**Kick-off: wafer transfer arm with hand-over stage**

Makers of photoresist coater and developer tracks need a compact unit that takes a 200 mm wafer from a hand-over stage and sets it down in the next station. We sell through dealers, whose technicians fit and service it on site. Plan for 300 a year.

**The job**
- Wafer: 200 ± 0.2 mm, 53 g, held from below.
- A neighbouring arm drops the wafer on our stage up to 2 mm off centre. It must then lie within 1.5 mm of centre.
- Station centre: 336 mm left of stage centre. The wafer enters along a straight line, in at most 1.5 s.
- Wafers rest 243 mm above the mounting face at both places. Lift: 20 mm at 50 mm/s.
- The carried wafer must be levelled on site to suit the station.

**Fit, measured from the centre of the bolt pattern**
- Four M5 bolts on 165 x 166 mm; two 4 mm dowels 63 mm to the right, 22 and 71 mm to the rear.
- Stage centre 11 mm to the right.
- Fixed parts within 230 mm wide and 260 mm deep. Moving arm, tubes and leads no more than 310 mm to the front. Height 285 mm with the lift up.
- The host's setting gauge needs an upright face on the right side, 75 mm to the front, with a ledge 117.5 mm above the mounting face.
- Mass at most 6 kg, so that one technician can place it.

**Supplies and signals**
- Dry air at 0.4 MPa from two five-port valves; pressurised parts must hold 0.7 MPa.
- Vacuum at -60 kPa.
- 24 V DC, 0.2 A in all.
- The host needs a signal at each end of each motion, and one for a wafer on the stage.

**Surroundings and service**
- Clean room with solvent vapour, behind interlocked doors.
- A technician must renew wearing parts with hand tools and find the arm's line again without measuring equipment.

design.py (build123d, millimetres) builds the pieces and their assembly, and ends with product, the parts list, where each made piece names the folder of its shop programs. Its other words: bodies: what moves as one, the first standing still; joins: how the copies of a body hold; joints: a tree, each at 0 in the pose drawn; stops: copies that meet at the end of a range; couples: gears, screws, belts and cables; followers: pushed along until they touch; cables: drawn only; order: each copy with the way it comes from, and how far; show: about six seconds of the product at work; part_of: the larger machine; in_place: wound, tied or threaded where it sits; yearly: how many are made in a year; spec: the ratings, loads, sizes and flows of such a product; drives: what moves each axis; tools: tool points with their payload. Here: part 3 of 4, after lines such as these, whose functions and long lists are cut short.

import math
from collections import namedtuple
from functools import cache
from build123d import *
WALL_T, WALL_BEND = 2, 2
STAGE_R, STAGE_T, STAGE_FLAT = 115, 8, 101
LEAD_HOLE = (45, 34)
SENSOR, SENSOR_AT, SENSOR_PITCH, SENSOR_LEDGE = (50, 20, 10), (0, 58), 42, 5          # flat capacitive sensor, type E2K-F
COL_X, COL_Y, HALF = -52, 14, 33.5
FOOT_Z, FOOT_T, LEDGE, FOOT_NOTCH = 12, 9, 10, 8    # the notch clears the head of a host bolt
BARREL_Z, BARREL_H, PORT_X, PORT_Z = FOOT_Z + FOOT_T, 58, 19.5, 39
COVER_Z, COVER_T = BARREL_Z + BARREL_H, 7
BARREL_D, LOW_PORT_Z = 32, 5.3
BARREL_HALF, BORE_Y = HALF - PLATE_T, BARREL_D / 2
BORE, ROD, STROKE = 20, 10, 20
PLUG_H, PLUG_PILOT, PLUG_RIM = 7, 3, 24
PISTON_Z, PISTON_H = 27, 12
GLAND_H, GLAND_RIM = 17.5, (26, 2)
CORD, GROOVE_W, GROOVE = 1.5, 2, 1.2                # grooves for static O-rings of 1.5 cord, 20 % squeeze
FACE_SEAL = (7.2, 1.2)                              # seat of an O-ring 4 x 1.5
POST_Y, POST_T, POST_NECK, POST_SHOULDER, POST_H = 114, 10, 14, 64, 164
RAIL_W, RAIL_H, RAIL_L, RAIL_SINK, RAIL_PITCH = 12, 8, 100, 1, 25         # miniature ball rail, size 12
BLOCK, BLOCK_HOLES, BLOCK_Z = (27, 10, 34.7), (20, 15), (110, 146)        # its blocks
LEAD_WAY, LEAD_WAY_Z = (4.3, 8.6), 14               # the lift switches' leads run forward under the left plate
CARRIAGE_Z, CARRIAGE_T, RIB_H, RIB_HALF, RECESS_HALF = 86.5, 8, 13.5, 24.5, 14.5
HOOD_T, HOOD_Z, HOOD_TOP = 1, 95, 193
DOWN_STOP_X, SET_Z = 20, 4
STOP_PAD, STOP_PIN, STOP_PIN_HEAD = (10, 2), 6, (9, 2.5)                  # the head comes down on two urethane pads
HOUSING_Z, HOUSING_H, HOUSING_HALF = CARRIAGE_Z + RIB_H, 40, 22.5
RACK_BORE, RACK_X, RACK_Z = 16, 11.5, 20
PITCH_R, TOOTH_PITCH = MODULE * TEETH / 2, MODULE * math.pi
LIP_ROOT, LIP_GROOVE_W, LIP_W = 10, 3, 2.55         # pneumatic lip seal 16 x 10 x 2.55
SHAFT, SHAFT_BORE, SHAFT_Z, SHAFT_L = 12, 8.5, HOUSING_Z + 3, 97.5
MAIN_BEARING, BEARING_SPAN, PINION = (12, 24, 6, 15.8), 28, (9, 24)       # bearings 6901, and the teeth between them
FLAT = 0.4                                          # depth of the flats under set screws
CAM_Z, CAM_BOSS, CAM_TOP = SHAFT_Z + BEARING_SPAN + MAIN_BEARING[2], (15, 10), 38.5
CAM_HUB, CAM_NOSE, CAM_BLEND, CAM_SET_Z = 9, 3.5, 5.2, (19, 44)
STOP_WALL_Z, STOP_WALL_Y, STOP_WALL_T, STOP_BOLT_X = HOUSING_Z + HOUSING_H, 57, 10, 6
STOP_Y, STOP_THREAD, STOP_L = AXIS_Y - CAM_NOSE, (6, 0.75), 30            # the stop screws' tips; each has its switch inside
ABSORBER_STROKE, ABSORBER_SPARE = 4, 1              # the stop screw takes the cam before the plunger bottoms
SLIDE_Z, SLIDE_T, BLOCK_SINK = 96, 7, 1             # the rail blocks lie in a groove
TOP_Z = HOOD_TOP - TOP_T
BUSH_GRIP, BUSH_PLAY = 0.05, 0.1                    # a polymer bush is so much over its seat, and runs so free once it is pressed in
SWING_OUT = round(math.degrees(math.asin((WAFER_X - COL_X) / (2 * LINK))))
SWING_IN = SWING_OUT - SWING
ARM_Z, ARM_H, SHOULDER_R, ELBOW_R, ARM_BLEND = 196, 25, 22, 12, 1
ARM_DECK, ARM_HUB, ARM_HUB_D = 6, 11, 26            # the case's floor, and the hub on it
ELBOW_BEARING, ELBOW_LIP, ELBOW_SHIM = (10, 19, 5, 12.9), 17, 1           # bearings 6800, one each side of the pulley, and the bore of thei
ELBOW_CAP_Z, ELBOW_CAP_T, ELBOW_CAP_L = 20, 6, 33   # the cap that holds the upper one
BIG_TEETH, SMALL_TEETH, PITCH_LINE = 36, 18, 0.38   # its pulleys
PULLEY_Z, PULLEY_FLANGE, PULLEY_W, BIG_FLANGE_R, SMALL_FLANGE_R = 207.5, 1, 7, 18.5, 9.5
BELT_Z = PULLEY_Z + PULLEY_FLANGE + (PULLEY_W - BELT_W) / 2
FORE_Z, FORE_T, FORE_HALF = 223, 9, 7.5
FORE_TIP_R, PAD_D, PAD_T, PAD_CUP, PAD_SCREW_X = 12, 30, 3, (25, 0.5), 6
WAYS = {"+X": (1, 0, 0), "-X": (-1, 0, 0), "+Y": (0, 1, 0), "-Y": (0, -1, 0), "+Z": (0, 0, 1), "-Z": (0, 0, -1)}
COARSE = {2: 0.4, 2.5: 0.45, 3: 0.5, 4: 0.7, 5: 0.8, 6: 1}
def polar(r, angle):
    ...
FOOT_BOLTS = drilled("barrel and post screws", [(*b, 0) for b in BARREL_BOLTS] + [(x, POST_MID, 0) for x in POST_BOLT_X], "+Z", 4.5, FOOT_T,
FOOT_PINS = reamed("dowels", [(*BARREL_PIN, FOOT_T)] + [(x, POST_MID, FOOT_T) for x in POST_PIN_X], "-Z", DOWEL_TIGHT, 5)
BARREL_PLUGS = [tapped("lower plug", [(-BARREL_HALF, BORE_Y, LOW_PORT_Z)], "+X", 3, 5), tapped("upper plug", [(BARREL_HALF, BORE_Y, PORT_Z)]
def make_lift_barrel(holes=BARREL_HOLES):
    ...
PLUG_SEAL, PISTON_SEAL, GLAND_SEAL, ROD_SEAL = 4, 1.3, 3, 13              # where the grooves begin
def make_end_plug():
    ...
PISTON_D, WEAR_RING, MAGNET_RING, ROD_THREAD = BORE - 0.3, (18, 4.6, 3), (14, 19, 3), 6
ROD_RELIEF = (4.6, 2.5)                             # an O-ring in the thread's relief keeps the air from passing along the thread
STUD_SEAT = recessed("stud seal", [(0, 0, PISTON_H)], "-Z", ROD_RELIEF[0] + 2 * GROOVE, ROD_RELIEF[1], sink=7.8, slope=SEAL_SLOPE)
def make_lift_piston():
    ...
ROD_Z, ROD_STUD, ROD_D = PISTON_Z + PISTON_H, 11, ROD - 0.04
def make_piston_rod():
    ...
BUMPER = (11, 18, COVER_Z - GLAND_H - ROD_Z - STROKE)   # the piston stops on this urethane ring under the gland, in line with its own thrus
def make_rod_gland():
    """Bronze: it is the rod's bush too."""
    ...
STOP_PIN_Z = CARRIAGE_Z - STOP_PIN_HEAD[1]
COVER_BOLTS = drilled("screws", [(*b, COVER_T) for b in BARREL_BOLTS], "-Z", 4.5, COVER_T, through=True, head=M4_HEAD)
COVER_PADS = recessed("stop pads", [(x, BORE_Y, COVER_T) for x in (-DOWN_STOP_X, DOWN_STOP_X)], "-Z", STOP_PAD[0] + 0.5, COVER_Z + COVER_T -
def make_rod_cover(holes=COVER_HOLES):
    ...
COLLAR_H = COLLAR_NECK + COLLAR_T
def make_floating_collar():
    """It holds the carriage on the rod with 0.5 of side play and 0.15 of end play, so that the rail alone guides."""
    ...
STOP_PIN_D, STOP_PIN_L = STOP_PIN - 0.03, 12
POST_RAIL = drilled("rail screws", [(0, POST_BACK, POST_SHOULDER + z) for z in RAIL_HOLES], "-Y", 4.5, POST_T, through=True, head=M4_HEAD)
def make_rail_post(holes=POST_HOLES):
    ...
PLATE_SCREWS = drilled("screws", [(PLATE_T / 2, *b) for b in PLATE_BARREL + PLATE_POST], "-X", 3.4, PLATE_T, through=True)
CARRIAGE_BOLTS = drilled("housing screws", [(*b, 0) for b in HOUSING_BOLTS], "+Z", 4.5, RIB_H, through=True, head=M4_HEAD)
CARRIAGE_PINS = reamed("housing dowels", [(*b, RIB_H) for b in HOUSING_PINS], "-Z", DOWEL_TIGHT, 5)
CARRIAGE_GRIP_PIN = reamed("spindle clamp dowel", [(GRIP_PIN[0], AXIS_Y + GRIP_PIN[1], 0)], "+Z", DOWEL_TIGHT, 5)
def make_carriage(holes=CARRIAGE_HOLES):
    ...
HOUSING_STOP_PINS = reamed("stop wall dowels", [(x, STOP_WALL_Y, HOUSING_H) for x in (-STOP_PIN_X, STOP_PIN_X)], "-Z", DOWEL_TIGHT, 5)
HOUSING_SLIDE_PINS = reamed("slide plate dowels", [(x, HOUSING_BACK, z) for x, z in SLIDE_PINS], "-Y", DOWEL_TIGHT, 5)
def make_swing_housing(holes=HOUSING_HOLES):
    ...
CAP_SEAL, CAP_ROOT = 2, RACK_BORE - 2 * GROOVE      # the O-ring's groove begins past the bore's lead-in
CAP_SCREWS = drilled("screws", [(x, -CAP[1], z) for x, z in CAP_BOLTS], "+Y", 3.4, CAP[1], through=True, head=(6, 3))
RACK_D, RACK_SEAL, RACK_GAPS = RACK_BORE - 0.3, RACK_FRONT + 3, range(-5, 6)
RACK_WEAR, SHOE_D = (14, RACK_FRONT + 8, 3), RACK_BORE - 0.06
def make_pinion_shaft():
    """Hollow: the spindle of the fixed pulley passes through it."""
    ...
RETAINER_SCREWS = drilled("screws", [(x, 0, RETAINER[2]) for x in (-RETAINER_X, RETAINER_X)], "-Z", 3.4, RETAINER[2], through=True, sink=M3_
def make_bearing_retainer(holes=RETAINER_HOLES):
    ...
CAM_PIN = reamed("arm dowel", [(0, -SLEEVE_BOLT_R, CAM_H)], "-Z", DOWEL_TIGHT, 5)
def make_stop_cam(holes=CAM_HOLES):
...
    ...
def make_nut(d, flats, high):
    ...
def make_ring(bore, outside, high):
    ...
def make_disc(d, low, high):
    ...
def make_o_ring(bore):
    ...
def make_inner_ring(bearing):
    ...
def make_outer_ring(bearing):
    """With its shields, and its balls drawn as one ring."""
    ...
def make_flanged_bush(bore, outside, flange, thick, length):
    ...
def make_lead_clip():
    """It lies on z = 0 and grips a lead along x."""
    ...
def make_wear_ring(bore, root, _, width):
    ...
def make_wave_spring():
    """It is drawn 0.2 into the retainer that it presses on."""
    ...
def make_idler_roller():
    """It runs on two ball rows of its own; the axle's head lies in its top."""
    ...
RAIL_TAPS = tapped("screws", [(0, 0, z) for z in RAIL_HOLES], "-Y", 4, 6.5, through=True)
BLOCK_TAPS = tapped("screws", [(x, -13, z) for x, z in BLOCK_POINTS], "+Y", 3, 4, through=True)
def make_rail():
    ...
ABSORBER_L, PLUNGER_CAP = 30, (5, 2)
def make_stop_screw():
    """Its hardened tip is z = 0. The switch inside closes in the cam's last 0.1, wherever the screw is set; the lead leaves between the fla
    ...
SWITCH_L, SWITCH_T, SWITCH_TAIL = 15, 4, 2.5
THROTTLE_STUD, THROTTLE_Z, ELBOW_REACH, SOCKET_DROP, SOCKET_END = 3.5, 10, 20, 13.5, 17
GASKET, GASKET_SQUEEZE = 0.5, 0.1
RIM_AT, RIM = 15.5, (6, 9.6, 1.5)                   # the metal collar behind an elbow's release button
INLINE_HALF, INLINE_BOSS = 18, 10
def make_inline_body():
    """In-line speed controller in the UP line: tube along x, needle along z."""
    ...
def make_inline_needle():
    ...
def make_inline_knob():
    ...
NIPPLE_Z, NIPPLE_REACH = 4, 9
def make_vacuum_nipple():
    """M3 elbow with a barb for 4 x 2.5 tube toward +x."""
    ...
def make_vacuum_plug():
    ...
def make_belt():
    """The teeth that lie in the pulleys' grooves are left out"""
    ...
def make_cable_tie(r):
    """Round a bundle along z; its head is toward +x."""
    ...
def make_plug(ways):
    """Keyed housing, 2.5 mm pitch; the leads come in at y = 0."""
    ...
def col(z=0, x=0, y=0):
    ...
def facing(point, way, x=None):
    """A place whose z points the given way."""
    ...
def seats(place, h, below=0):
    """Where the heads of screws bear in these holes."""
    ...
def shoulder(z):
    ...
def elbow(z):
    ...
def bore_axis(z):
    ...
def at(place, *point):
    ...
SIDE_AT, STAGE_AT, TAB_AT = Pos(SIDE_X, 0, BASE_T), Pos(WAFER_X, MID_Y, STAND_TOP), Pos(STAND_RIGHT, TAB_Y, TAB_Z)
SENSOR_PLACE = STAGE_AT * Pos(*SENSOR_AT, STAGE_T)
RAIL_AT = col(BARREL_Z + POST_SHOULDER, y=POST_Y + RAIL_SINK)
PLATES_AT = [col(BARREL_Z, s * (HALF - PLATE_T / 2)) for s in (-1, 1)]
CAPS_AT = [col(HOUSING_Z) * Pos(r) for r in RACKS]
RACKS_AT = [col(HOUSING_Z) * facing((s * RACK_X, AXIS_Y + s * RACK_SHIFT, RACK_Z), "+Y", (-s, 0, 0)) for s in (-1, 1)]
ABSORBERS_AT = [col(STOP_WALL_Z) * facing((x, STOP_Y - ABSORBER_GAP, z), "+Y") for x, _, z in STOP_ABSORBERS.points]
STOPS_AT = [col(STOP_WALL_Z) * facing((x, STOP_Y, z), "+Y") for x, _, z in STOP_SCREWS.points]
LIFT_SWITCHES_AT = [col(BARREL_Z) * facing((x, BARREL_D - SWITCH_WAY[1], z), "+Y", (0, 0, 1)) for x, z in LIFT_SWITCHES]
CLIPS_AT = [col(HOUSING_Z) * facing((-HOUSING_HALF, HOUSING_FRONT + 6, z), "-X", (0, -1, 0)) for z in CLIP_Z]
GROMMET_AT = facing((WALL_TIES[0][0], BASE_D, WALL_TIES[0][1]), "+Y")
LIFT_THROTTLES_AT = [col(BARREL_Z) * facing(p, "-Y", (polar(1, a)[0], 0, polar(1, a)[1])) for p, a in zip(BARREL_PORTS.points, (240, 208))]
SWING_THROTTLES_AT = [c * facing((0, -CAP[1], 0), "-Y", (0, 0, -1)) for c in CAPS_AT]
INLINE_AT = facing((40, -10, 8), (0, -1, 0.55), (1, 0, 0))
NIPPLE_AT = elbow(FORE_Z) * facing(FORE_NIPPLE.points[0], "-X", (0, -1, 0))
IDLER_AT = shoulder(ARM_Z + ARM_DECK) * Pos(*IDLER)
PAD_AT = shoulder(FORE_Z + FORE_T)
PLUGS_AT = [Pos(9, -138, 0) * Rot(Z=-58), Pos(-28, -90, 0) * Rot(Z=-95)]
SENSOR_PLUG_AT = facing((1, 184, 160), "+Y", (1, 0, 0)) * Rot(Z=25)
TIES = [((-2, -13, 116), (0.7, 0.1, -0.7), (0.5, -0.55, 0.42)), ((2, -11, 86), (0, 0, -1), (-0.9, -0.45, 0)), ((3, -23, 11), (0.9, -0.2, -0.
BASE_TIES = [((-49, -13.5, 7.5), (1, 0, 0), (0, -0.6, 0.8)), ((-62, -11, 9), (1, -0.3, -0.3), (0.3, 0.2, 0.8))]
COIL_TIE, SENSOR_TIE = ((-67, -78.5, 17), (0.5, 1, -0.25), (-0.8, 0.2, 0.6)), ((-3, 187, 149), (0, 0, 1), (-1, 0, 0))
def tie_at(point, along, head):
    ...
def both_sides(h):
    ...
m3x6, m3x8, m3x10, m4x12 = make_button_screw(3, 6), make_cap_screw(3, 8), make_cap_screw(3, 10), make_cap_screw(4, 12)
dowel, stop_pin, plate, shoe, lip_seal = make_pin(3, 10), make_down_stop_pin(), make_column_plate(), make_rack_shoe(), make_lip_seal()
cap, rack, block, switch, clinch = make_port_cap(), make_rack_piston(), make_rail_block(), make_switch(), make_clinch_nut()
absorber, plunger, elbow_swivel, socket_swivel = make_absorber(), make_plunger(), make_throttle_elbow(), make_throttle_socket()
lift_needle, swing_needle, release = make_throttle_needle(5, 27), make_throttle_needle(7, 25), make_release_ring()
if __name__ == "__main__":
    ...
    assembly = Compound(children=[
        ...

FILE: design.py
        *[s * m4x12 for s in seats(col(FOOT_Z), FOOT_BOLTS)],  # Foot screw
        *[s * dowel for s in seats(col(FOOT_Z), FOOT_PINS, 5)],  # Foot dowel
        col(BARREL_Z) * make_lift_barrel(),  # Lift barrel-1
        *[seats(col(BARREL_Z), h, 0.2)[0] * make_set_screw(3, 4) for h in BARREL_PLUGS],  # Passage plug
        col(BARREL_Z + FACE_SEAL[1] / 2, -PORT_X, BORE_Y) * make_o_ring(4),  # Passage seal-1
        bore_axis(BARREL_Z - PLUG_PILOT) * make_end_plug(),  # End plug-1
        bore_axis(BARREL_Z - PLUG_PILOT + PLUG_SEAL + GROOVE_W / 2) * make_o_ring(17.5),  # Bore seal-1
        bore_axis(COVER_Z - GLAND_H + GLAND_SEAL + GROOVE_W / 2) * make_o_ring(19.5),  # Gland seal-1
        bore_axis(PISTON_Z + PISTON_SEAL + GROOVE_W / 2) * make_o_ring(17.5),  # Bore seal-2
        bore_axis(PISTON_Z) * make_lift_piston(),  # Lift piston-1
        bore_axis(PISTON_Z + WEAR_RING[1] + 0.05) * make_wear_ring(BORE, *WEAR_RING),  # Wear ring-1
        bore_axis(ROD_Z - MAGNET_RING[2]) * make_ring(*MAGNET_RING),  # Piston magnet-1
        bore_axis(ROD_Z) * make_piston_rod(),  # Piston rod-1
        bore_axis(ROD_Z - ROD_RELIEF[1] + GROOVE_W / 2) * make_o_ring(4.5),  # Stud seal-1
        bore_axis(COVER_Z - GLAND_H) * make_rod_gland(),  # Rod gland-1
        bore_axis(COVER_Z - GLAND_H + ROD_SEAL + GROOVE_W / 2) * make_o_ring(9.5),  # Rod seal-1
        bore_axis(ROD_Z + STROKE) * make_ring(*BUMPER),  # Piston bumper-1
        col(COVER_Z) * make_rod_cover(),  # Rod cover-1
        *[s * make_cap_screw(4, 10) for s in seats(col(COVER_Z), COVER_BOLTS)],  # Cover screw
        *[s * make_disc(STOP_PAD[0], 0, STOP_PAD[1]) for s in seats(col(COVER_Z), COVER_PADS, COVER_PADS.depth)],  # Stop pad
        *[s * switch for s in LIFT_SWITCHES_AT],  # End switch
        *[s * Pos(0, 0, SWITCH_TAIL) * make_cap_screw(2, 6) for s in LIFT_SWITCHES_AT],  # Switch screw
        *[c * make_lead_clip() for c in CLIPS_AT],  # Lead clip
        *[s * lift_needle for s in LIFT_THROTTLES_AT],  # Lift throttle needle
        *[s * elbow_swivel for s in LIFT_THROTTLES_AT],  # Lift throttle elbow
        *[s * facing((RIM_AT, 0, THROTTLE_Z), "+X") * make_ring(*RIM) for s in LIFT_THROTTLES_AT],  # Lift throttle collar
        col(BARREL_Z) * make_rail_post(),  # Rail post-1
        RAIL_AT * make_rail(),  # Rail-1
        *[col(z, y=POST_Y + RAIL_SINK) * block for z in BLOCK_Z],  # Rail block
        *[s * make_cap_screw(4, 10) for s in seats(col(BARREL_Z), POST_RAIL)],  # Rail screw
        *[s * plate for s in PLATES_AT],  # Column plate
        *[col(BARREL_Z) * s * make_button_screw(3, 8) for s in both_sides(PLATE_SCREWS._replace(points=[(HALF, y, z) for _, y, z in PLATE_SCREWS.points]))],  # Plate screw

        col(CARRIAGE_Z) * make_carriage(),  # Carriage-1
        bore_axis(CARRIAGE_Z) * make_floating_collar(),  # Floating collar-1
        bore_axis(CARRIAGE_Z + COLLAR_H) * make_cap_screw(4, 16),  # Collar screw-1
        *[col(STOP_PIN_Z, x, BORE_Y) * stop_pin for x in (-DOWN_STOP_X, DOWN_STOP_X)],  # Down stop pin
        *[col(CARRIAGE_Z) * facing((x, BORE_Y - STOP_PIN_D / 2 - 10, SET_Z), "-Y") * m3x10 for x in (-DOWN_STOP_X, DOWN_STOP_X)],  # Pin lock screw
        *[s * dowel for s in seats(col(CARRIAGE_Z), CARRIAGE_PINS, 5)],  # Housing dowel
        *[s * make_cap_screw(4, 16) for s in seats(col(CARRIAGE_Z), CARRIAGE_BOLTS)],  # Housing screw
        col(HOUSING_Z) * make_swing_housing(),  # Swing housing-1
        *[c * cap for c in CAPS_AT],  # Port cap
        *[c * facing((0, CAP_SEAL + GROOVE_W / 2, 0), "+Y") * make_o_ring(13.5) for c in CAPS_AT],  # Cap seal
        *[s * m3x10 for c in CAPS_AT for s in seats(c, CAP_SCREWS)],  # Cap screw
        *[s * swing_needle for s in SWING_THROTTLES_AT],  # Swing throttle needle
        *[s * socket_swivel for s in SWING_THROTTLES_AT],  # Swing throttle socket
        *[s * Pos(0, 0, -GASKET_SQUEEZE / 2) * make_ring(5, 7.8, GASKET + GASKET_SQUEEZE) for s in LIFT_THROTTLES_AT + SWING_THROTTLES_AT],  # Port gasket
        *[r * rack for r in RACKS_AT],  # Rack piston
        *[r * Pos(0, 0, RACK_SEAL + LIP_GROOVE_W - LIP_W) * lip_seal for r in RACKS_AT],  # Rack seal
        *[r * Pos(0, 0, RACK_WEAR[1] + 0.05) * make_wear_ring(RACK_BORE, *RACK_WEAR) for r in RACKS_AT],  # Rack wear ring
        *[r * shoe for r in RACKS_AT],  # Rack shoe
        shoulder(SHAFT_Z) * make_pinion_shaft(),  # Pinion shaft-1
        *[shoulder(SHAFT_Z + z) * make_inner_ring(MAIN_BEARING) for z in (0, BEARING_SPAN)],  # Shoulder bearing inner
        *[shoulder(SHAFT_Z + z) * make_outer_ring(MAIN_BEARING) for z in (0, BEARING_SPAN)],  # Shoulder bearing outer
        shoulder(CAM_Z) * make_wave_spring(),  # Preload spring-1
        shoulder(STOP_WALL_Z) * make_bearing_retainer(),  # Bearing retainer-1
        *[s * make_sunk_screw(3, 10) for s in seats(shoulder(STOP_WALL_Z), RETAINER_SCREWS)],  # Retainer screw
        shoulder(CAM_Z) * make_stop_cam(),  # Stop cam-1
        shoulder(CAM_Z + CAM_SET_Z[0]) * facing((0, SHAFT / 2 - FLAT + 12, 0), "+Y") * make_set_screw(5, 12),  # Cam set screw-1
        shoulder(CAM_Z + CAM_SET_Z[1]) * facing((0, SHAFT / 2 - FLAT + 6, 0), "+Y") * make_set_screw(5, 6),  # Sleeve set screw-1
        *[s * dowel for s in seats(col(HOUSING_Z), HOUSING_STOP_PINS, 5)],  # Stop wall dowel
        col(STOP_WALL_Z) * make_stop_wall(),  # Stop wall-1
        *[s * make_cap_screw(4, 50) for s in seats(col(STOP_WALL_Z), STOP_BOLTS)],  # Stop wall screw
        *[s * make_stop_screw() for s in STOPS_AT],  # Swing stop screw
        *[s * make_nut(6, 10, 3) for s in seats(col(STOP_WALL_Z), STOP_SCREWS)],  # Swing stop nut
        *[a * absorber for a in ABSORBERS_AT],  # Shock absorber
        *[a * plunger for a in ABSORBERS_AT],  # Absorber plunger
        *[s * make_nut(8, 13, 4) for s in seats(col(STOP_WALL_Z), STOP_ABSORBERS)],  # Absorber nut
        *[s * dowel for s in seats(col(HOUSING_Z), HOUSING_SLIDE_PINS, 5)],  # Slide plate dowel
        col(SLIDE_Z) * make_slide_plate(),  # Slide plate-1
        *[s * make_cap_screw(3, 6) for s in seats(col(SLIDE_Z), SLIDE_BLOCKS)],  # Block screw
        *[s * Rot(X=180) * make_cap_screw(4, 16) for s in seats(col(SLIDE_Z), SLIDE_SCREWS, SLIDE_T)],  # Slide plate screw
        seats(col(STOP_WALL_Z), STOP_TOP_PIN, 5)[0] * dowel,  # Head plate dowel-1
        col(TOP_Z) * make_head_plate(),  # Head plate-1

        shoulder(HOOD_TOP) * make_flanged_bush(TOP_BUSH[0], TOP_BUSH[1] + BUSH_GRIP, *TOP_BUSH[2:], 5.5),  # Shaft bush-1
        *[s * m3x8 for s in seats(col(TOP_Z), TOP_SCREWS)],  # Head plate screw
        col(HOOD_Z) * make_left_hood(),  # Left hood-1
        col(HOOD_Z) * make_right_hood(),  # Right hood-1
        *[col(HOOD_Z) * s * Pos(0, 0, -HOOD_T) * Rot(X=180) * clinch for s in both_sides(HOOD_NUTS)],  # Clinch nut
        *[col(HOOD_Z) * s * m3x6 for s in both_sides(HOOD_HOLES)],  # Hood screw
        col(HOOD_Z) * make_front_cover(),  # Front cover-1
        *[s * make_pan_screw(6) for s in seats(col(HOOD_Z), FRONT_SCREWS)],  # Front cover screw
        shoulder(SPINDLE_Z) * make_spindle(),  # Spindle-1
        shoulder(CARRIAGE_Z) * make_spindle_clamp(),  # Spindle clamp-1
        seats(col(CARRIAGE_Z), CARRIAGE_GRIP_PIN, 5)[0] * dowel,  # Spindle clamp dowel-1
        *[s * make_cap_screw(4, 16) for s in seats(shoulder(CARRIAGE_Z), GRIP_SCREWS)],  # Spindle clamp screw
        seats(shoulder(CARRIAGE_Z), GRIP_PINCH)[0] * make_cap_screw(5, 20),  # Pinch screw-1
        shoulder(PULLEY_Z) * make_fixed_pulley(),  # Fixed pulley-1

        shoulder(ARM_Z) * make_upper_arm(),  # Upper arm-1
        seats(shoulder(CAM_Z), CAM_PIN, 5)[0] * dowel,  # Arm dowel-1
        *[s * make_cap_screw(3, 12) for s in seats(shoulder(ARM_Z), ARM_BOLTS)],  # Arm screw
        shoulder(ARM_Z + ARM_HUB - SPINDLE_BUSH[2]) * make_ring(SPINDLE_BUSH[0], SPINDLE_BUSH[1] + BUSH_GRIP, SPINDLE_BUSH[2]),  # Spindle bush-1
        *[elbow(ARM_Z + z) * make_inner_ring(ELBOW_BEARING) for z in (0, ELBOW_SPAN)],  # Elbow bearing inner
        *[elbow(ARM_Z + z) * make_outer_ring(ELBOW_BEARING) for z in (0, ELBOW_SPAN)],  # Elbow bearing outer
        *[elbow(ARM_Z + z + ELBOW_BEARING[2]) * make_ring(ELBOW_BEARING[0] + 0.1, ELBOW_SHOULDER, ELBOW_SHIM) for z in (0, ELBOW_SPAN)],  # Inner shim
        shoulder(ARM_Z + ELBOW_CAP_Z) * make_elbow_cap(),  # Elbow cap-1
        seats(shoulder(ARM_Z), ARM_CAP_PIN, 5)[0] * dowel,  # Elbow cap dowel-1
        *[s * m3x10 for s in seats(shoulder(ARM_Z + ELBOW_CAP_Z), ELBOW_CAP_SCREWS)],  # Elbow cap screw
        elbow(ARM_Z) * make_elbow_shaft(),  # Elbow shaft-1
        elbow(ARM_Z - ELBOW_WASHER[2]) * make_ring(*ELBOW_WASHER),  # Elbow washer-1
        elbow(ARM_Z - ELBOW_WASHER[2]) * Rot(X=180) * make_button_screw(4, 8),  # Elbow screw-1
        shoulder(BELT_Z) * make_belt(),  # Timing belt-1
        IDLER_AT * make_idler_slide(),  # Idler slide-1
        *[s * make_button_screw(3, 10) for s in seats(shoulder(ARM_Z), ARM_SLIDE_SCREWS, -IDLER_SLIDE_T)],  # Idler slide screw
        IDLER_AT * Pos(0, 0, IDLER_POST) * make_ring(*IDLER_RACE),  # Idler race-1
        IDLER_AT * Pos(0, 0, IDLER_POST) * make_idler_roller(),  # Idler roller-1
        IDLER_AT * Pos(0, 0, IDLER_POST + IDLER_RACE[2]) * make_button_screw(4, 12),  # Idler axle-1
        shoulder(ARM_Z + LID_Z) * make_arm_lid(),  # Arm lid-1
        *[s * make_sunk_screw(2.5, 8) for s in seats(shoulder(ARM_Z + LID_Z), LID_SCREWS)],  # Lid screw
        elbow(FORE_Z) * make_forearm(),  # Forearm-1
        seats(elbow(FORE_Z), FORE_CLAMP)[0] * make_cap_screw(2.5, 10),  # Clamp screw-1
        elbow(FORE_Z) * make_channel_strip(),  # Channel strip-1
        NIPPLE_AT * make_vacuum_nipple(),  # Vacuum nipple-1
        seats(elbow(FORE_Z), FORE_PLUG)[0] * make_vacuum_plug(),  # Vacuum plug-1
        PAD_AT * make_vacuum_pad(),  # Vacuum pad-1
        PAD_AT * Pos(0, 0, -GROOVE / 2) * make_o_ring(17.5),  # Pad seal-1
        *[s * make_sunk_screw(2.5, 6) for s in seats(PAD_AT, PAD_SCREWS)],  # Pad screw

        INLINE_AT * make_inline_body(),  # Inline throttle-1
        INLINE_AT * Pos(0, 0, INLINE_BOSS) * make_inline_needle(),  # Inline needle-1
        INLINE_AT * Pos(0, 0, INLINE_BOSS) * make_inline_knob(),  # Inline knob-1
        *[INLINE_AT * facing((s * INLINE_HALF, 0, 0), (s, 0, 0)) * release for s in (-1, 1)],  # Release ring
        *[s * make_plug(5) for s in PLUGS_AT],  # Switch plug
        SENSOR_PLUG_AT * make_plug(3),  # Sensor plug-1
        *[tie_at(*t) * make_cable_tie(6) for t in TIES + BASE_TIES + [COIL_TIE]],  # Cable tie
        tie_at(*SENSOR_TIE) * make_cable_tie(1.6),  # Lead tie-1
    ])


# ================================================================ product
def made(name, material, finish, **more):
    return {name: {"folder": name.lower().replace(" ", "_"), "material": material, "finish": finish, **more}}


def unit(name, material, finish, grams, **more):
    return {"bought": name, "material": material, "finish": finish, "grams": grams, **more}


def thread(d, start, end, male=True, pitch=None):
    return {"male": male, "d": d, "pitch": pitch or COARSE[d], "from": list(start), "to": list(end)}


def taps(h):
    return [thread(h.d, p, Vector(p) + Vector(WAYS[h.way]) * h.depth, False, h.pitch) for p in h.points]


def n(name, *numbers):
    """Names of copies: n("Pin", 3) is Pin-1 to Pin-3, n("Pin", 2, 3) is Pin-2 to Pin-3."""
    first, last = (1, 1) if not numbers else (1, numbers[0]) if len(numbers) == 1 else numbers
    return [f"{name}-{i}" for i in range(first, last + 1)]


def put(copies, way="+Z", travel=40):
    return {"put": [copies] if isinstance(copies, str) else copies, "from": list(WAYS.get(way, way)), "travel": travel}


def group(name, first, *steps):
    return {"group": name, "steps": [{"put": [first] if isinstance(first, str) else first}, *steps]}


def joined(how, copies, to):
    return [[a, b, how] for a, b in zip(copies, to if isinstance(to, list) else [to] * len(copies))]


def run(d, finish, *stretches, first=None, last=None):
    """A tube or lead through (body, points) stretches."""
    points = [(body, Vector(p)) for body, line in stretches for p in line]
    legs = [(b - a).normalized() for (_, a), (_, b) in zip(points, points[1:])]
    ways = [Vector(first) if first else legs[0], *[a + b for a, b in zip(legs, legs[1:])], Vector(last) if last else legs[-1]]
    return {"d": d, "finish": finish, "through": [[body, [round(v, 1) for v in p], [round(v, 2) for v in w.normalized()]] for (body, p), w in zip(points, ways)]}


def pointing(place, *way):
    return tuple((place * Pos(*way)).position - place.position)


def lead_way(side):
    return [at(col(BARREL_Z + LEAD_WAY_Z), LEAD_WAY[0] / 2 - BARREL_HALF, y, side * LEAD_WAY[1] / 4) for y in (BARREL_D + 2, BORE_Y, -1)]


def coil(turns):
    """Spare cable, wound clockwise from the right: each turn is (centre x, half width, back y, front y, height at the back, height in front)."""
    points = []
    for x, half, back, front, high, low in turns:
        for a in range(0, -360, -45):
            c, s = polar(1, a)
            points.append((x + half * c, (back + front + (back - front) * s) / 2, (high + low + (high - low) * s) / 2))
    return points


AL, SHEET_AL, STAINLESS, TURNED = "aluminium 6061-T6", "aluminium 5052-H32", "stainless steel 304", "stainless steel 303"
BLACK, BRIGHT = "black anodised", "aluminium"
STEEL, NICKEL, RESIN, WHITE = "stainless steel", "nickel", "black plastic", "white plastic"
GREEN_TUBE, YELLOW_TUBE, BLACK_TUBE, JACKET = "#1e9a50 plastic", "#ecd850 plastic", "black plastic", "black rubber"
LIFT_THROTTLE, SWING_THROTTLE = "speed controller M5, elbow for 4 mm tube", "speed controller M5, parallel socket for 4 mm tube"
INLINE, GUIDEWAY, ABSORBER = "in-line speed controller for 4 mm tube", "miniature ball rail 12 x 100, tapped from behind, with two blocks", "adjustable low-speed hydraulic shock absorber M8 x 1, 4 mm stroke, with cap"
ROLLER = "flanged idler roller 20 x 7 on ball bearings, 4 mm bore"
STANDARD = {
    "ISO4762 M2x6": ["Switch screw"], "ISO4762 M2.5x10": ["Clamp screw"], "ISO4762 M2.5x12": ["Sensor screw"], "ISO4762 M3x6": ["Block screw"], "ISO7045 M3x6": ["Front cover screw"],
    "ISO4762 M3x8": ["Wall screw", "Flange screw", "Earth screw", "Head plate screw"], "ISO4762 M3x10": ["Rear guide screw", "Elbow cap screw"], "ISO4762 M3x12": ["Guide screw", "Tab screw", "Arm screw"],
    "ISO4762 M4x10": ["Cover screw", "Rail screw"], "ISO4762 M4x12": ["Side plate screw", "Foot screw"],
    "ISO4762 M4x16": ["Collar screw", "Housing screw", "Slide plate screw", "Spindle clamp screw"], "ISO4762 M4x20": ["Pull screw"], "ISO4762 M4x50": ["Stop wall screw"],
    "ISO4762 M5x20": ["Pinch screw"], "ISO7380 M3x6": ["Hood screw"], "ISO7380 M3x8": ["Wall foot screw", "Plate screw"], "ISO7380 M3x10": ["Idler slide screw"],
    "ISO7380 M4x8": ["Elbow screw"], "ISO7380 M4x12": ["Idler axle"],
    "ISO10642 M2.5x6": ["Pad screw"], "ISO10642 M2.5x8": ["Lid screw"], "ISO10642 M3x10": ["Retainer screw"],
    "ISO4026 M3x4": ["Passage plug"], "ISO4026 M5x6": ["Sleeve set screw"], "ISO4026 M5x12": ["Cam set screw"],
    "ISO4032 M3": ["Jack nut"], "ISO4035 M6x0.75": ["Swing stop nut"], "ISO4035 M8x1": ["Absorber nut"], "CLINCH M3": ["Clinch nut"], "ISO7089 M3": ["Earth washer"],
    "ISO7089 M2.5": ["Sensor washer"],
    "ISO2338 3x10": ["Side plate dowel", "Foot dowel", "Housing dowel", "Stop wall dowel", "Slide plate dowel", "Arm dowel", "Head plate dowel", "Spindle clamp dowel", "Elbow cap dowel"],
    "ISO2338 4x16": ["Column dowel"],
    "BEARING 6901": ["Shoulder bearing inner", "Shoulder bearing outer"], "BEARING 6800": ["Elbow bearing inner", "Elbow bearing outer"],
    "ORING 4x1.5": ["Passage seal"], "ORING 4.5x1.5": ["Stud seal"], "ORING 9.5x1.5": ["Rod seal"], "ORING 13.5x1.5": ["Cap seal"],
    "ORING 17.5x1.5": ["Bore seal", "Pad seal"], "ORING 19.5x1.5": ["Gland seal"]}
COPIES_HEAD = [
    *n("Lift piston"), "Bore seal-2", *n("Wear ring"), *n("Piston magnet"), *n("Piston rod"), *n("Stud seal"), *n("Carriage"), *n("Floating collar"), *n("Collar screw"),
    *n("Down stop pin", 2), *n("Pin lock screw", 2), *n("Housing dowel", 2), *n("Housing screw", 4), *n("Swing housing"), *n("Port cap", 2),
    *n("Cap seal", 2), *n("Cap screw", 8), *n("Swing throttle needle", 2), *n("Swing throttle socket", 2), *n("Port gasket", 3, 4), *n("Lead clip", 2),
    *n("Shoulder bearing outer", 2), *n("Preload spring"), *n("Bearing retainer"), *n("Retainer screw", 2), *n("Stop wall"), *n("Stop wall dowel", 2), *n("Stop wall screw", 2),
    *n("Swing stop screw", 2), *n("Swing stop nut", 2), *n("Shock absorber", 2), *n("Absorber nut", 2),
    *n("Slide plate"), *n("Slide plate dowel", 2), *n("Rail block", 2), *n("Block screw", 8), *n("Slide plate screw", 4),
    *n("Head plate"), *n("Shaft bush"), *n("Head plate screw", 4), *n("Left hood"), *n("Right hood"), *n("Clinch nut", 4), *n("Hood screw", 6), *n("Front cover"),
    *n("Front cover screw", 2), *n("Head plate dowel"), *n("Spindle"), *n("Spindle clamp"), *n("Spindle clamp dowel"), *n("Spindle clamp screw", 2), *n("Pinch screw"), *n("Fixed pulley")]
COPIES_ARM = [
    *n("Upper arm"), *n("Pinion shaft"), *n("Shoulder bearing inner", 2), *n("Stop cam"), *n("Cam set screw"), *n("Sleeve set screw"), *n("Arm dowel"), *n("Arm screw", 4),
    *n("Spindle bush"), *n("Elbow bearing outer", 2), *n("Elbow cap"), *n("Elbow cap dowel"), *n("Elbow cap screw", 2), *n("Timing belt"), *n("Idler slide"),
    *n("Idler slide screw", 2), *n("Idler race"), *n("Idler axle"), *n("Arm lid"), *n("Lid screw", 2)]
COPIES_FOREARM = [
    *n("Forearm"), *n("Elbow shaft"), *n("Elbow bearing inner", 2), *n("Inner shim", 2), *n("Elbow washer"), *n("Elbow screw"), *n("Clamp screw"), *n("Channel strip"), *n("Vacuum nipple"),
    *n("Vacuum plug"), *n("Vacuum pad"), *n("Pad seal"), *n("Pad screw", 2)]
COPIES_RACKS = [[f"Rack {part}-{i}" for part in ("piston", "seal", "wear ring", "shoe")] for i in (1, 2)]
BAR, SEAL_DRAG = 4, 0.15                            # supply; newtons a millimetre of sliding seal, with its guides
LIFT_FORCE, LIFT_DRAG = BAR / 10 * math.pi * BORE ** 2 / 4, SEAL_DRAG * math.pi * (BORE + ROD)
RACK_FORCE, RACK_DRAG = BAR / 10 * math.pi * RACK_BORE ** 2 / 4, SEAL_DRAG * math.pi * 2 * RACK_BORE
RACK_RATE = PITCH_R * math.pi / 180

product = {
    "name": "Pneumatic transfer arm for 200 mm wafers, with hand-over stage",
    "yearly": 300,
    "part_of": "photoresist coater and developer track",       # it is bolted in behind the host's interlocked doors, which guard the lift and the arm
    "pieces": {
        **made("Base plate", AL, BRIGHT), **made("Side plate", AL, BRIGHT), **made("Stage plate", AL, BRIGHT), **made("Datum tab", AL, BRIGHT),
        **made("Front wall", STAINLESS, STEEL), **made("Rear wall", STAINLESS, STEEL), **made("Wafer guide", "acetal (POM)", WHITE), **made("Rear guide", "acetal (POM)", WHITE),
        **made("Foot plate", AL, BLACK), **made("Lift barrel", AL, BLACK), **made("End plug", AL, BRIGHT), **made("Rod cover", AL, BLACK),
        **made("Lift piston", AL, BRIGHT, threads=[thread(ROD_THREAD, (0, 0, 0), (0, 0, PISTON_H - STUD_SEAT.depth), False)]),
        **made("Piston rod", TURNED, "chrome", threads=[thread(ROD_THREAD, (0, 0, -ROD_STUD), (0, 0, -ROD_RELIEF[1]))]),
        **made("Rod gland", "phosphor bronze", "bronze"), **made("Floating collar", TURNED, STEEL), **made("Rail post", AL, BLACK), **made("Column plate", SHEET_AL, BLACK),
        **made("Carriage", AL, BLACK), **made("Swing housing", AL, BLACK), **made("Port cap", AL, BLACK), **made("Rack piston", TURNED, STEEL),
        **made("Rack shoe", "acetal (POM)", WHITE), **made("Down stop pin", TURNED, STEEL),
        **made("Pinion shaft", "stainless steel 420", STEEL), **made("Bearing retainer", AL, BLACK), **made("Stop cam", "alloy steel 42CrMo4", NICKEL),
        **made("Stop wall", AL, BLACK, threads=taps(STOP_SCREWS) + taps(STOP_ABSORBERS)),
        **made("Slide plate", AL, BLACK), **made("Head plate", AL, BLACK), **made("Left hood", SHEET_AL, BLACK),
        **made("Right hood", SHEET_AL, BLACK), **made("Front cover", SHEET_AL, BLACK), **made("Spindle", TURNED, STEEL), **made("Spindle clamp", AL, BLACK), **made("Fixed pulley", AL, BRIGHT),
        **made("Upper arm", AL, BLACK), **made("Arm lid", SHEET_AL, BLACK), **made("Elbow shaft", "aluminium 7075-T6", BRIGHT), **made("Elbow cap", AL, BLACK),
        **made("Idler slide", AL, BRIGHT), **made("Forearm", AL, BLACK), **made("Channel strip", SHEET_AL, BLACK), **made("Vacuum pad", AL, BLACK),
        **{name: {"bought": size, **({"material": STAINLESS, "finish": STEEL} if size.startswith("ISO") else {})} for size, names in STANDARD.items() for name in names},
        "Cap screw": {"bought": "ISO4762 M3x10", "finish": "blackened steel"},
        "Pin lock screw": {"bought": "ISO4762 M3x10", "finish": "blackened steel"},
        "Jack screw": unit("levelling set screw M3 x 25, class 45H", "alloy steel 42CrMo4", "blackened steel", 1.3, threads=[thread(3, (0, 0, -25), (0, 0, 0))]),
        "Jack seat": unit("hardened rest pad 6 x 3, 52 HRC", "stainless steel 420", STEEL, 0.6),
        "Stop pad": unit("urethane bumper disc 10 x 2, 90 Shore A", "rubber", JACKET, 0.2),
        "Piston bumper": unit("urethane bumper ring 11 x 18 x 2.5, 90 Shore A", "rubber", JACKET, 0.5),
        "Rack seal": unit("low-friction pneumatic piston lip seal 16 x 10 x 2.55", "rubber NBR", JACKET, 0.3),
        "Rack wear ring": unit("split piston wear ring 16 x 3", "acetal (POM)", WHITE, 0.2, flexible=True),
        "Preload spring": unit("bearing preload wave spring for a 24 mm bore, free height 3.5, 30 N at 2", "stainless spring steel 301", STEEL, 0.3, flexible=True),
        "Swing stop screw": unit("hardened stop screw M6 x 0.75 with built-in inductive switch, 24 V DC 40 mA, two wires", "stainless steel 420", STEEL, 5,
                                 threads=[thread(STOP_THREAD[0], (0, 0, 4 - STOP_L), (0, 0, 0), pitch=STOP_THREAD[1])]),
        "Idler roller": unit(ROLLER, AL, BRIGHT, 8),
        "Idler race": unit(ROLLER, "bearing steel 100Cr6", STEEL, 1.4),
        "Pull washer": unit("spring washer DIN 7980 M4", STAINLESS, STEEL, 0.2),
        "Inner shim": unit("shim ring 10 x 12.5 x 1", STAINLESS, STEEL, 0.3),       # the lower one is picked to give the bearings 30 N of preload; drawn nominal
        "Elbow washer": unit("large washer ISO 7093 M4", STAINLESS, STEEL, 0.8),
        "Wear ring": unit("split piston wear ring 20 x 3", "acetal (POM)", WHITE, 0.3, flexible=True),
        "Piston magnet": unit("ring magnet 19 x 14 x 3, NdFeB N35, magnetised along its axis", "neodymium", NICKEL, 2.9),
        "Shaft bush": unit("flanged polymer bush 24 x 27 x 7, bore E10 once pressed in", "acetal (POM)", "grey plastic", 1.7),
        "Spindle bush": unit("polymer bush 8 x 10 x 5, bore E10 once pressed in", "acetal (POM)", "grey plastic", 0.2),
        "Stage lead bush": unit("nylon snap bush for a 10 mm hole in 8 mm plate", "PA6", WHITE, 0.4),
        "Grommet": unit("grommet for a 5 mm hole in 2 mm sheet, 3 mm lead", "rubber NBR", JACKET, 0.1),
        "Lead clip": unit("self-adhesive clip for a 2.4 mm lead", "PA6", RESIN, 0.2),
        "Rail": unit(GUIDEWAY, "stainless steel 420", STEEL, 62, threads=taps(RAIL_TAPS)),
        "Rail block": unit(GUIDEWAY, "stainless steel 420", STEEL, 34, threads=taps(BLOCK_TAPS)),
        "Shock absorber": unit(ABSORBER, STAINLESS, NICKEL, 9, threads=[thread(8, (0, 0, -ABSORBER_L), (0, 0, 0), pitch=1)]),
        "Absorber plunger": unit(ABSORBER, STAINLESS, STEEL, 0.5),
        "End switch": unit("solid-state cylinder switch with slotted tail, 24 V DC 40 mA, two wires", "PBT-GF30", RESIN, 2),
        "Wafer sensor": unit("flat capacitive sensor 50 x 20 x 10, 24 V DC 10 mA, NPN", "ABS", RESIN, 15),
        "Lift throttle needle": unit(LIFT_THROTTLE, "brass C360", NICKEL, 6, threads=[thread(5, (0, 0, -THROTTLE_STUD), (0, 0, 0))]),
        "Lift throttle elbow": unit(LIFT_THROTTLE, "PBT-GF30", RESIN, 2.5),
        "Lift throttle collar": unit(LIFT_THROTTLE, "brass C360", NICKEL, 0.5),
        "Swing throttle needle": unit(SWING_THROTTLE, "brass C360", NICKEL, 7, threads=[thread(5, (0, 0, -THROTTLE_STUD), (0, 0, 0))]),
        "Swing throttle socket": unit(SWING_THROTTLE, "PBT-GF30", RESIN, 3),
        "Port gasket": unit("sealing washer M5, NBR", "rubber NBR", JACKET, 0.05),
        "Inline throttle": unit(INLINE, "PBT-GF30", RESIN, 5),
        "Inline needle": unit(INLINE, "brass C360", NICKEL, 3),
        "Inline knob": unit(INLINE, "PBT-GF30", RESIN, 0.1),
        "Release ring": unit(INLINE, "acetal (POM)", "#3a62c8 plastic", 0.2),
        "Vacuum nipple": unit("barbed elbow M3 with gasket, for 4 mm tube", "brass C360", NICKEL, 1.8, threads=[thread(3, (0, 0, -3), (0, 0, 0))]),
        "Vacuum plug": unit("port plug M3 with gasket", "brass C360", NICKEL, 1.4, threads=[thread(3, (0, 0, -3), (0, 0, 0))]),
        "Timing belt": unit("timing belt 369-3GT, 6 wide", "TPU", JACKET, 5, flexible=True),
        "Switch plug": unit("keyed plug, 5 ways, 2.5 mm pitch", "PA6", WHITE, 0.8),
        "Sensor plug": unit("keyed plug, 3 ways, 2.5 mm pitch", "PA6", WHITE, 0.5),
        "Cable tie": unit("nylon cable tie 2.5 x 100", "PA6", WHITE, 0.2, flexible=True),
        "Lead tie": unit("nylon cable tie 2.5 x 60", "PA6", WHITE, 0.1),
    },
    "bodies": {
        "frame": ["Base plate-1"], "head": COPIES_HEAD, "upper arm": COPIES_ARM, "forearm": COPIES_FOREARM, "idler": n("Idler roller"),
        "left rack": COPIES_RACKS[0], "right rack": COPIES_RACKS[1],
        "left plunger": ["Absorber plunger-1"], "right plunger": ["Absorber plunger-2"]},
    "joins": [
        *joined("press", n("Side plate dowel", 4), ["Base plate-1"] * 2 + ["Side plate-1"] * 2), *joined("press", n("Foot dowel", 3), "Foot plate-1"),
        *joined("press", n("Housing dowel", 2), "Carriage-1"), *joined("press", n("Column dowel", 2), "Base plate-1"), ["Arm dowel-1", "Stop cam-1", "press"],
        *joined("press", n("Stop wall dowel", 2) + n("Slide plate dowel", 2), "Swing housing-1"),
        *joined("press", ["Head plate dowel-1", "Spindle clamp dowel-1", "Elbow cap dowel-1"], ["Stop wall-1", "Carriage-1", "Upper arm-1"]),
        ["Fixed pulley-1", "Spindle-1", "press"], ["Spindle clamp-1", "Spindle-1", "clamp"],
        *joined("press", n("Shoulder bearing inner", 2), "Pinion shaft-1"),
        ["Elbow bearing inner-2", "Elbow shaft-1", "press"], *joined("press", n("Elbow bearing outer", 2), ["Upper arm-1", "Elbow cap-1"]),
        ["Shaft bush-1", "Head plate-1", "press"], ["Spindle bush-1", "Upper arm-1", "press"], ["Stage lead bush-1", "Stage plate-1", "snap"],
        ["Forearm-1", "Elbow shaft-1", "clamp"],
        # Clinch nuts hold by the sheet that flows into their undercut, not by interference
        *joined("press", n("Clinch nut", 4), ["Left hood-1"] * 2 + ["Right hood-1"] * 2),
        # The in-line controller comes put together, its rings free to be pushed, and hangs on its two tubes
        *joined("press", ["Inline needle-1", *n("Release ring", 2)], "Inline throttle-1"), ["Inline knob-1", "Inline needle-1", "press"],
        *joined("glue", n("Stop pad", 2), "Rod cover-1"), ["Piston bumper-1", "Rod gland-1", "glue"], *joined("glue", n("Jack seat", 4), "Base plate-1"),
        ["Piston magnet-1", "Lift piston-1", "glue"], ["Channel strip-1", "Forearm-1", "glue"], *joined("glue", n("Lead clip", 2), "Swing housing-1"),
        # Anaerobic sealant on the plugs, and removable thread locker on what each stroke shakes
        *joined("glue", n("Passage plug", 2), "Lift barrel-1"), *joined("glue", ["Lift piston-1", "Collar screw-1"], "Piston rod-1"),
        *joined("glue", n("Pin lock screw", 2), "Carriage-1"), *joined("glue", ["Cam set screw-1", "Sleeve set screw-1"], "Stop cam-1"),
        ["Elbow screw-1", "Elbow shaft-1", "glue"], ["Idler axle-1", "Idler slide-1", "glue"]],
    "joints": [
        {"name": "lift", "type": "slide", "on": "frame", "moves": "head", "at": at(RAIL_AT, 0, 0, RAIL_L / 2), "axis": [0, 0, 1], "range": [0, STROKE]},
        {"name": "swing", "type": "hinge", "on": "head", "moves": "upper arm", "at": at(shoulder(ARM_Z), 0, 0, 0), "axis": [0, 0, 1], "range": [SWING_IN, SWING_OUT]},
        {"name": "elbow", "type": "hinge", "on": "upper arm", "moves": "forearm", "at": at(elbow(FORE_Z), 0, 0, 0), "axis": [0, 0, 1], "range": [-2 * SWING_OUT, -2 * SWING_IN]},
        {"name": "idler", "type": "hinge", "on": "upper arm", "moves": "idler", "at": at(IDLER_AT, 0, 0, IDLER_POST), "axis": [0, 0, 1]},
        {"name": "left rack", "type": "slide", "on": "head", "moves": "left rack", "at": at(RACKS_AT[0], 0, 0, 0), "axis": [0, 1, 0], "range": [-SWING_OUT * RACK_RATE, -SWING_IN * RACK_RATE]},
        {"name": "right rack", "type": "slide", "on": "head", "moves": "right rack", "at": at(RACKS_AT[1], 0, 0, 0), "axis": [0, 1, 0], "range": [SWING_IN * RACK_RATE, SWING_OUT * RACK_RATE]},
        *[{"name": name, "type": "slide", "on": "head", "moves": name, "at": at(a, 0, 0, 0), "axis": [0, 1, 0], "range": [-ABSORBER_STROKE, 0]}
          for name, a in zip(("left plunger", "right plunger"), ABSORBERS_AT)]],
    "stops": [
        {"joint": "lift", "at": 0, "between": ["Down stop pin-1", "Stop pad-1"]}, {"joint": "lift", "at": STROKE, "between": ["Lift piston-1", "Piston bumper-1"]},
        {"joint": "swing", "at": SWING_OUT, "between": ["Stop cam-1", "Swing stop screw-1"]}, {"joint": "swing", "at": SWING_IN, "between": ["Stop cam-1", "Swing stop screw-2"]}],
    "couples": [
        # The large pulley stands still while the upper arm carries the belt round it, hence the elbow's minus sign.
        {"follows": "left rack", "drive": "swing", "ratio": -RACK_RATE, "between": ["Rack piston-1", "Pinion shaft-1"]},
        {"follows": "right rack", "drive": "swing", "ratio": RACK_RATE, "between": ["Rack piston-2", "Pinion shaft-1"]},
        {"follows": "elbow", "drive": "swing", "ratio": -BIG_TEETH / SMALL_TEETH, "between": ["Elbow shaft-1", "Fixed pulley-1"], "belt": "Timing belt-1"},
        {"follows": "idler", "drive": "elbow", "between": ["Idler roller-1", "Elbow shaft-1"], "belt": "Timing belt-1", "crossed": True}],
    "followers": [{"joint": name, "between": [copy, "Stop cam-1"], "toward": 1} for name, copy in zip(("left plunger", "right plunger"), n("Absorber plunger", 2))],
    "drives": [
        # Rack piston-1 swings the arm in and Rack piston-2 swings it out; one is named for both
        {"joint": "lift", "by": ["Lift barrel-1", "Lift piston-1"], "rated": round(LIFT_FORCE - LIFT_DRAG), "peak": round(LIFT_FORCE), "speed": 50, "brake": False},
        {"joint": "swing", "by": ["Swing housing-1", "Rack piston-1"], "rated": round((RACK_FORCE - RACK_DRAG) * PITCH_R / 1000, 2),
         "peak": round(RACK_FORCE * PITCH_R / 1000, 2), "speed": 75, "brake": False}],
    "tools": [{"on": "Vacuum pad-1", "at": at(PAD_AT, 0, 0, PAD_T), "payload_kg": 0.053}],
    # Supplies, all from the host, which also holds the valves, the controller and the stop circuit:
    #   air, 0.4 MPa: valve 1 to UP (yellow, by the in-line controller) and DOWN (green); valve 2 to IN (green) and OUT (yellow). Both keep their state without power.
    #   vacuum, -60 kPa: the black tube, whose long loop follows the elbow, to the nipple, the forearm's channel and the pad.
    #   24 V DC, 0.2 A: lift switches (two wires each, 40 mA) to plug 1, the switches in the swing's stop screws (the same) to plug 2, wafer sensor (three wires, 10 mA) to the sensor plug; each has its own input.
    # The host brings the raised head to the stage only while the wafer sensor shows the stage empty.
    "cables": [
        run(4, GREEN_TUBE, ("head", [at(SWING_THROTTLES_AT[0], SOCKET_DROP, 0, SOCKET_END), (-64, -12, 108), (-54, -24, 116), (-30, -27, 124)]),
            ("frame", [(-14, -21, 122), (-3, -15.3, 115), (2, -13.5, 100), (2, -13.3, 86), (0, -14, 70), (-6, -16, 52), (-9, -19, 34), (-6, -23, 18), (2, -25.5, 9), (16, -29, 5.5), (37, -30, 5.5)]), first=(0, -1, 0)),
        run(4, YELLOW_TUBE, ("head", [at(SWING_THROTTLES_AT[1], SOCKET_DROP, 0, SOCKET_END), (-39, -12, 109), (-31, -20, 119)]),
            ("frame", [(-16, -17, 125), (-2, -11, 116), (2, -9, 101), (2, -9, 86), (-1, -10, 69), (-6, -12, 48), (-6, -18, 26), (4, -23, 13), (16, -24.5, 9), (34, -25, 8), (60, -22, 10)]), first=(0, -1, 0)),
        run(4, BLACK_TUBE, ("forearm", [at(NIPPLE_AT, NIPPLE_REACH, 0, NIPPLE_Z)]),
            ("head", [(-62, -78, 225), (-59, -120, 222), (-52, -158, 213), (-41, -182, 194), (-33, -174, 178), (-29, -140, 164), (-26, -100, 152), (-23, -52, 137)]),
            ("frame", [(-13, -24, 129), (0, -14, 118.5), (6, -11, 103), (5.6, -11, 86), (3, -10, 70), (-2, -9, 48), (-4, -13, 27), (3, -20, 9.5), (18, -22, 4), (38, -25, 3), (57, -27, 3)]), first=(0, -1, 0)),
        run(4, GREEN_TUBE, ("frame", [at(LIFT_THROTTLES_AT[1], ELBOW_REACH, 0, THROTTLE_Z), (-62, 3, 45), (-73, -1, 37), (-78, -5, 26), (-74, -9, 14), (-63, -13.5, 7.5), (-49, -16.5, 5.5), (-13, -19, 3), (24, -18, 2.2), (59, -17, 2.2)]),
            first=pointing(LIFT_THROTTLES_AT[1], 1, 0, 0)),
        run(4, YELLOW_TUBE, ("frame", [at(LIFT_THROTTLES_AT[0], ELBOW_REACH, 0, THROTTLE_Z), (-85, 0, 29), (-82, -4, 16), (-73, -7, 9), (-63, -9, 7), (-49, -10.5, 5.5), (-20, -8, 6), at(INLINE_AT, -INLINE_HALF - 4, 0, 0), at(INLINE_AT, -2, 0, 0)]),
            first=pointing(LIFT_THROTTLES_AT[0], 1, 0, 0), last=(1, 0, 0)),
        run(4, YELLOW_TUBE, ("frame", [at(INLINE_AT, 2, 0, 0), at(INLINE_AT, INLINE_HALF + 12, 0, 0)])),
        run(2.4, JACKET, ("head", [at(STOPS_AT[0], 0, 0, -STOP_L), (-73, 47, 150), (-78, 41, 139), (-76.8, 34, 129), at(CLIPS_AT[0], 0, 0, SWITCH_T / 2), (-76, 14, 128), (-71, -6, 129), (-54, -24, 129), (-34, -32, 125)]),
            ("frame", [(-16, -25, 119), (-5, -13, 113.5), (-2, -11, 100), (-1.8, -12.4, 86), (-6, -10, 62), (-11, -12, 38), (-10, -18, 18), (1, -23, 7.3), (14, -38, 1.5), (26, -62, 1.5), (14, -74, 1.5), (-8, -82, 2), at(PLUGS_AT[1], -2, 0, 2.5)]), first=(0, -1, 0)),
        run(2.4, JACKET, ("head", [at(STOPS_AT[1], 0, 0, -STOP_L), (-45, 48, 148), (-58, 53, 143), (-72, 57, 143), (-80, 55, 134), (-79, 47, 118), (-76.6, 35, 112), at(CLIPS_AT[1], 0, 0, SWITCH_T / 2), (-76, 14, 112), (-72, -6, 112), (-58, -14, 112), (-32, -15, 116)]),
            ("frame", [(-16, -13, 119), (-4.5, -10.5, 113.5), (-1.5, -8.5, 100), (-1.6, -9.4, 86), (-7, -7, 62), (-13, -9, 38), (-12, -15, 17), (1, -20.5, 7), (17, -37, 1.5), (29, -62, 1.5), (16, -77, 1.5), (-7, -85, 2), at(PLUGS_AT[1], 2, 0, 2.5)]), first=(0, -1, 0)),
        run(4, JACKET, ("frame", [at(LIFT_SWITCHES_AT[0], SWITCH_L, 0, SWITCH_T / 2), (-62, 54, 56), (-66, 70, 56), (-73, 78, 43), (-80, 66, 33), *lead_way(-1), (-77, 2, 22), (-70, -5, 15), (-62, -10, 11.5), (-49, -12, 10), (-23, -13, 6.5), (0, -15, 3), (20, -44, 4),
            *coil([(-7, 55, -76, -108, 3, 9), (-9, 50, -70, -120, 5, 14), (-14, 58, -61, -111, 8, 19), (-16, 48, -47, -100, 12, 27), (-14, 35, -77, -133, 2, 2)]), (22, -112, 3), (19, -127, 3), at(PLUGS_AT[0], 2.5, 0, 2.5)]), first=(0, 0, 1)),
        run(4, JACKET, ("frame", [at(LIFT_SWITCHES_AT[1], SWITCH_L, 0, SWITCH_T / 2), (-46, 51, 75), (-58, 57, 75), (-70, 68, 64), (-77, 79, 50), (-79, 68, 39), *lead_way(1), (-75, 3, 26), (-67, -5, 18), (-60, -13, 11.5), (-49, -15.5, 9.5), (-23, -17, 7), (-2, -19, 3), (16, -44, 7),
            *coil([(-13, 49, -45, -114, 3, 8), (-9, 47, -61, -114, 3, 4), (-17, 51, -48, -109, 9, 24), (-14, 37, -79, -129, 8, 4)]), (18, -112, 6), (15, -125, 3), at(PLUGS_AT[0], -2.5, 0, 2.5)]), first=(0, 0, 1)),

        run(2.9, JACKET, ("frame", [at(SENSOR_PLACE, SENSOR[0] / 2, 0, 2.5), (48, 144, 233), (54, 133, 236), at(STAGE_AT, *LEAD_HOLE, STAGE_T), at(STAGE_AT, *LEAD_HOLE, -3), (54, 136, 212), (36, 154, 205), at(GROMMET_AT, 0, 0, -8),
            at(GROMMET_AT, 0, 0, WALL_T / 2), at(GROMMET_AT, 0, 0, 7), (19, 196, 186), (16, 190, 150), (7, 187, 136), SENSOR_TIE[0], at(SENSOR_PLUG_AT, 0, 0, 2.5)]), first=(1, 0, 0))],
    "order": [
        {"put": ["Base plate-1"]},
        group("column", "Lift barrel-1",
              put("Passage plug-1", "-X"), put("Passage plug-2", "+X"),
              # The stud seal goes over the rod's thread on a fitting sleeve
              group("rod", "Piston rod-1", put("Stud seal-1", "-Z")),
              group("piston", "Lift piston-1", put("Bore seal-2", "-Z"), put("Wear ring-1"), put("Piston magnet-1"), put("@rod")), put("@piston", travel=70),
              group("gland", "Rod gland-1", put("Rod seal-1"), put("Gland seal-1", "-Z"), put("Piston bumper-1", "-Z")), put("@gland"),
              put("Rod cover-1"), put(n("Cover screw", 4) + n("Stop pad", 2)),
              put(n("End switch", 2), "+Y"), put(n("Switch screw", 2), "+Y"),
              group("carriage", "Carriage-1", put(n("Down stop pin", 2), "-Z"), put(n("Pin lock screw", 2), "-Y"), put(n("Housing dowel", 2)),
                    put("Spindle clamp dowel-1", "-Z")),
              put("@carriage"), put("Floating collar-1"), put("Collar screw-1"),
              group("swing drive", "Swing housing-1",
                    put(n("Stop wall dowel", 2)), put(n("Slide plate dowel", 2), "+Y"),
                    put(["Shoulder bearing inner-1", "Shoulder bearing outer-1"], travel=50),
                    group("left rack", "Rack piston-1", put("Rack wear ring-1", "-Y"), put("Rack seal-1", "-Y"), put("Rack shoe-1", "-X")), put("@left rack", "-Y", 100),
                    group("right rack", "Rack piston-2", put("Rack wear ring-2", "-Y"), put("Rack seal-2", "-Y"), put("Rack shoe-2", "+X")), put("@right rack", "-Y", 100),
                    # With both setting pins in, the pinion goes in flats to the rear; its teeth are half in mesh before its journal meets the lower bearing
                    put("Pinion shaft-1", travel=50), put(["Shoulder bearing inner-2", "Shoulder bearing outer-2"], travel=80),
                    group("left cap", "Port cap-1", put("Cap seal-1", "+Y")), put("@left cap", "-Y"),
                    group("right cap", "Port cap-2", put("Cap seal-2", "+Y")), put("@right cap", "-Y"), put(n("Cap screw", 8), "-Y"),
                    put("Preload spring-1", travel=80), put("Bearing retainer-1", travel=80), put(n("Retainer screw", 2)),
                    group("cam", "Stop cam-1", put("Arm dowel-1")), put("@cam", travel=80), put(["Cam set screw-1", "Sleeve set screw-1"], "+Y"),
                    group("stop wall", "Stop wall-1", put("Head plate dowel-1")), put("@stop wall", travel=70), put(n("Stop wall screw", 2), travel=60),
                    put(n("Swing stop screw", 2), "-Y"), put(n("Swing stop nut", 2), "-Y"),
                    put(["Shock absorber-1", "Absorber plunger-1"], "-Y"), put(["Shock absorber-2", "Absorber plunger-2"], "-Y"), put(n("Absorber nut", 2), "-Y"),
                    put(n("Lead clip", 2), "-X")),
              put("@swing drive"), put(n("Housing screw", 4), "-Z"),
              # Both rail blocks are pushed against the left flank of their groove while their screws are tightened
              group("lift guide", "Rail post-1", put(["Rail-1", *n("Rail block", 2)], "-Y"), put(n("Rail screw", 4), "+Y"), put("Slide plate-1", "-Y"), put(n("Block screw", 8), "-Y")),
              put("@lift guide", "+Y", 50), put(n("Slide plate screw", 4), "+Y", 45),
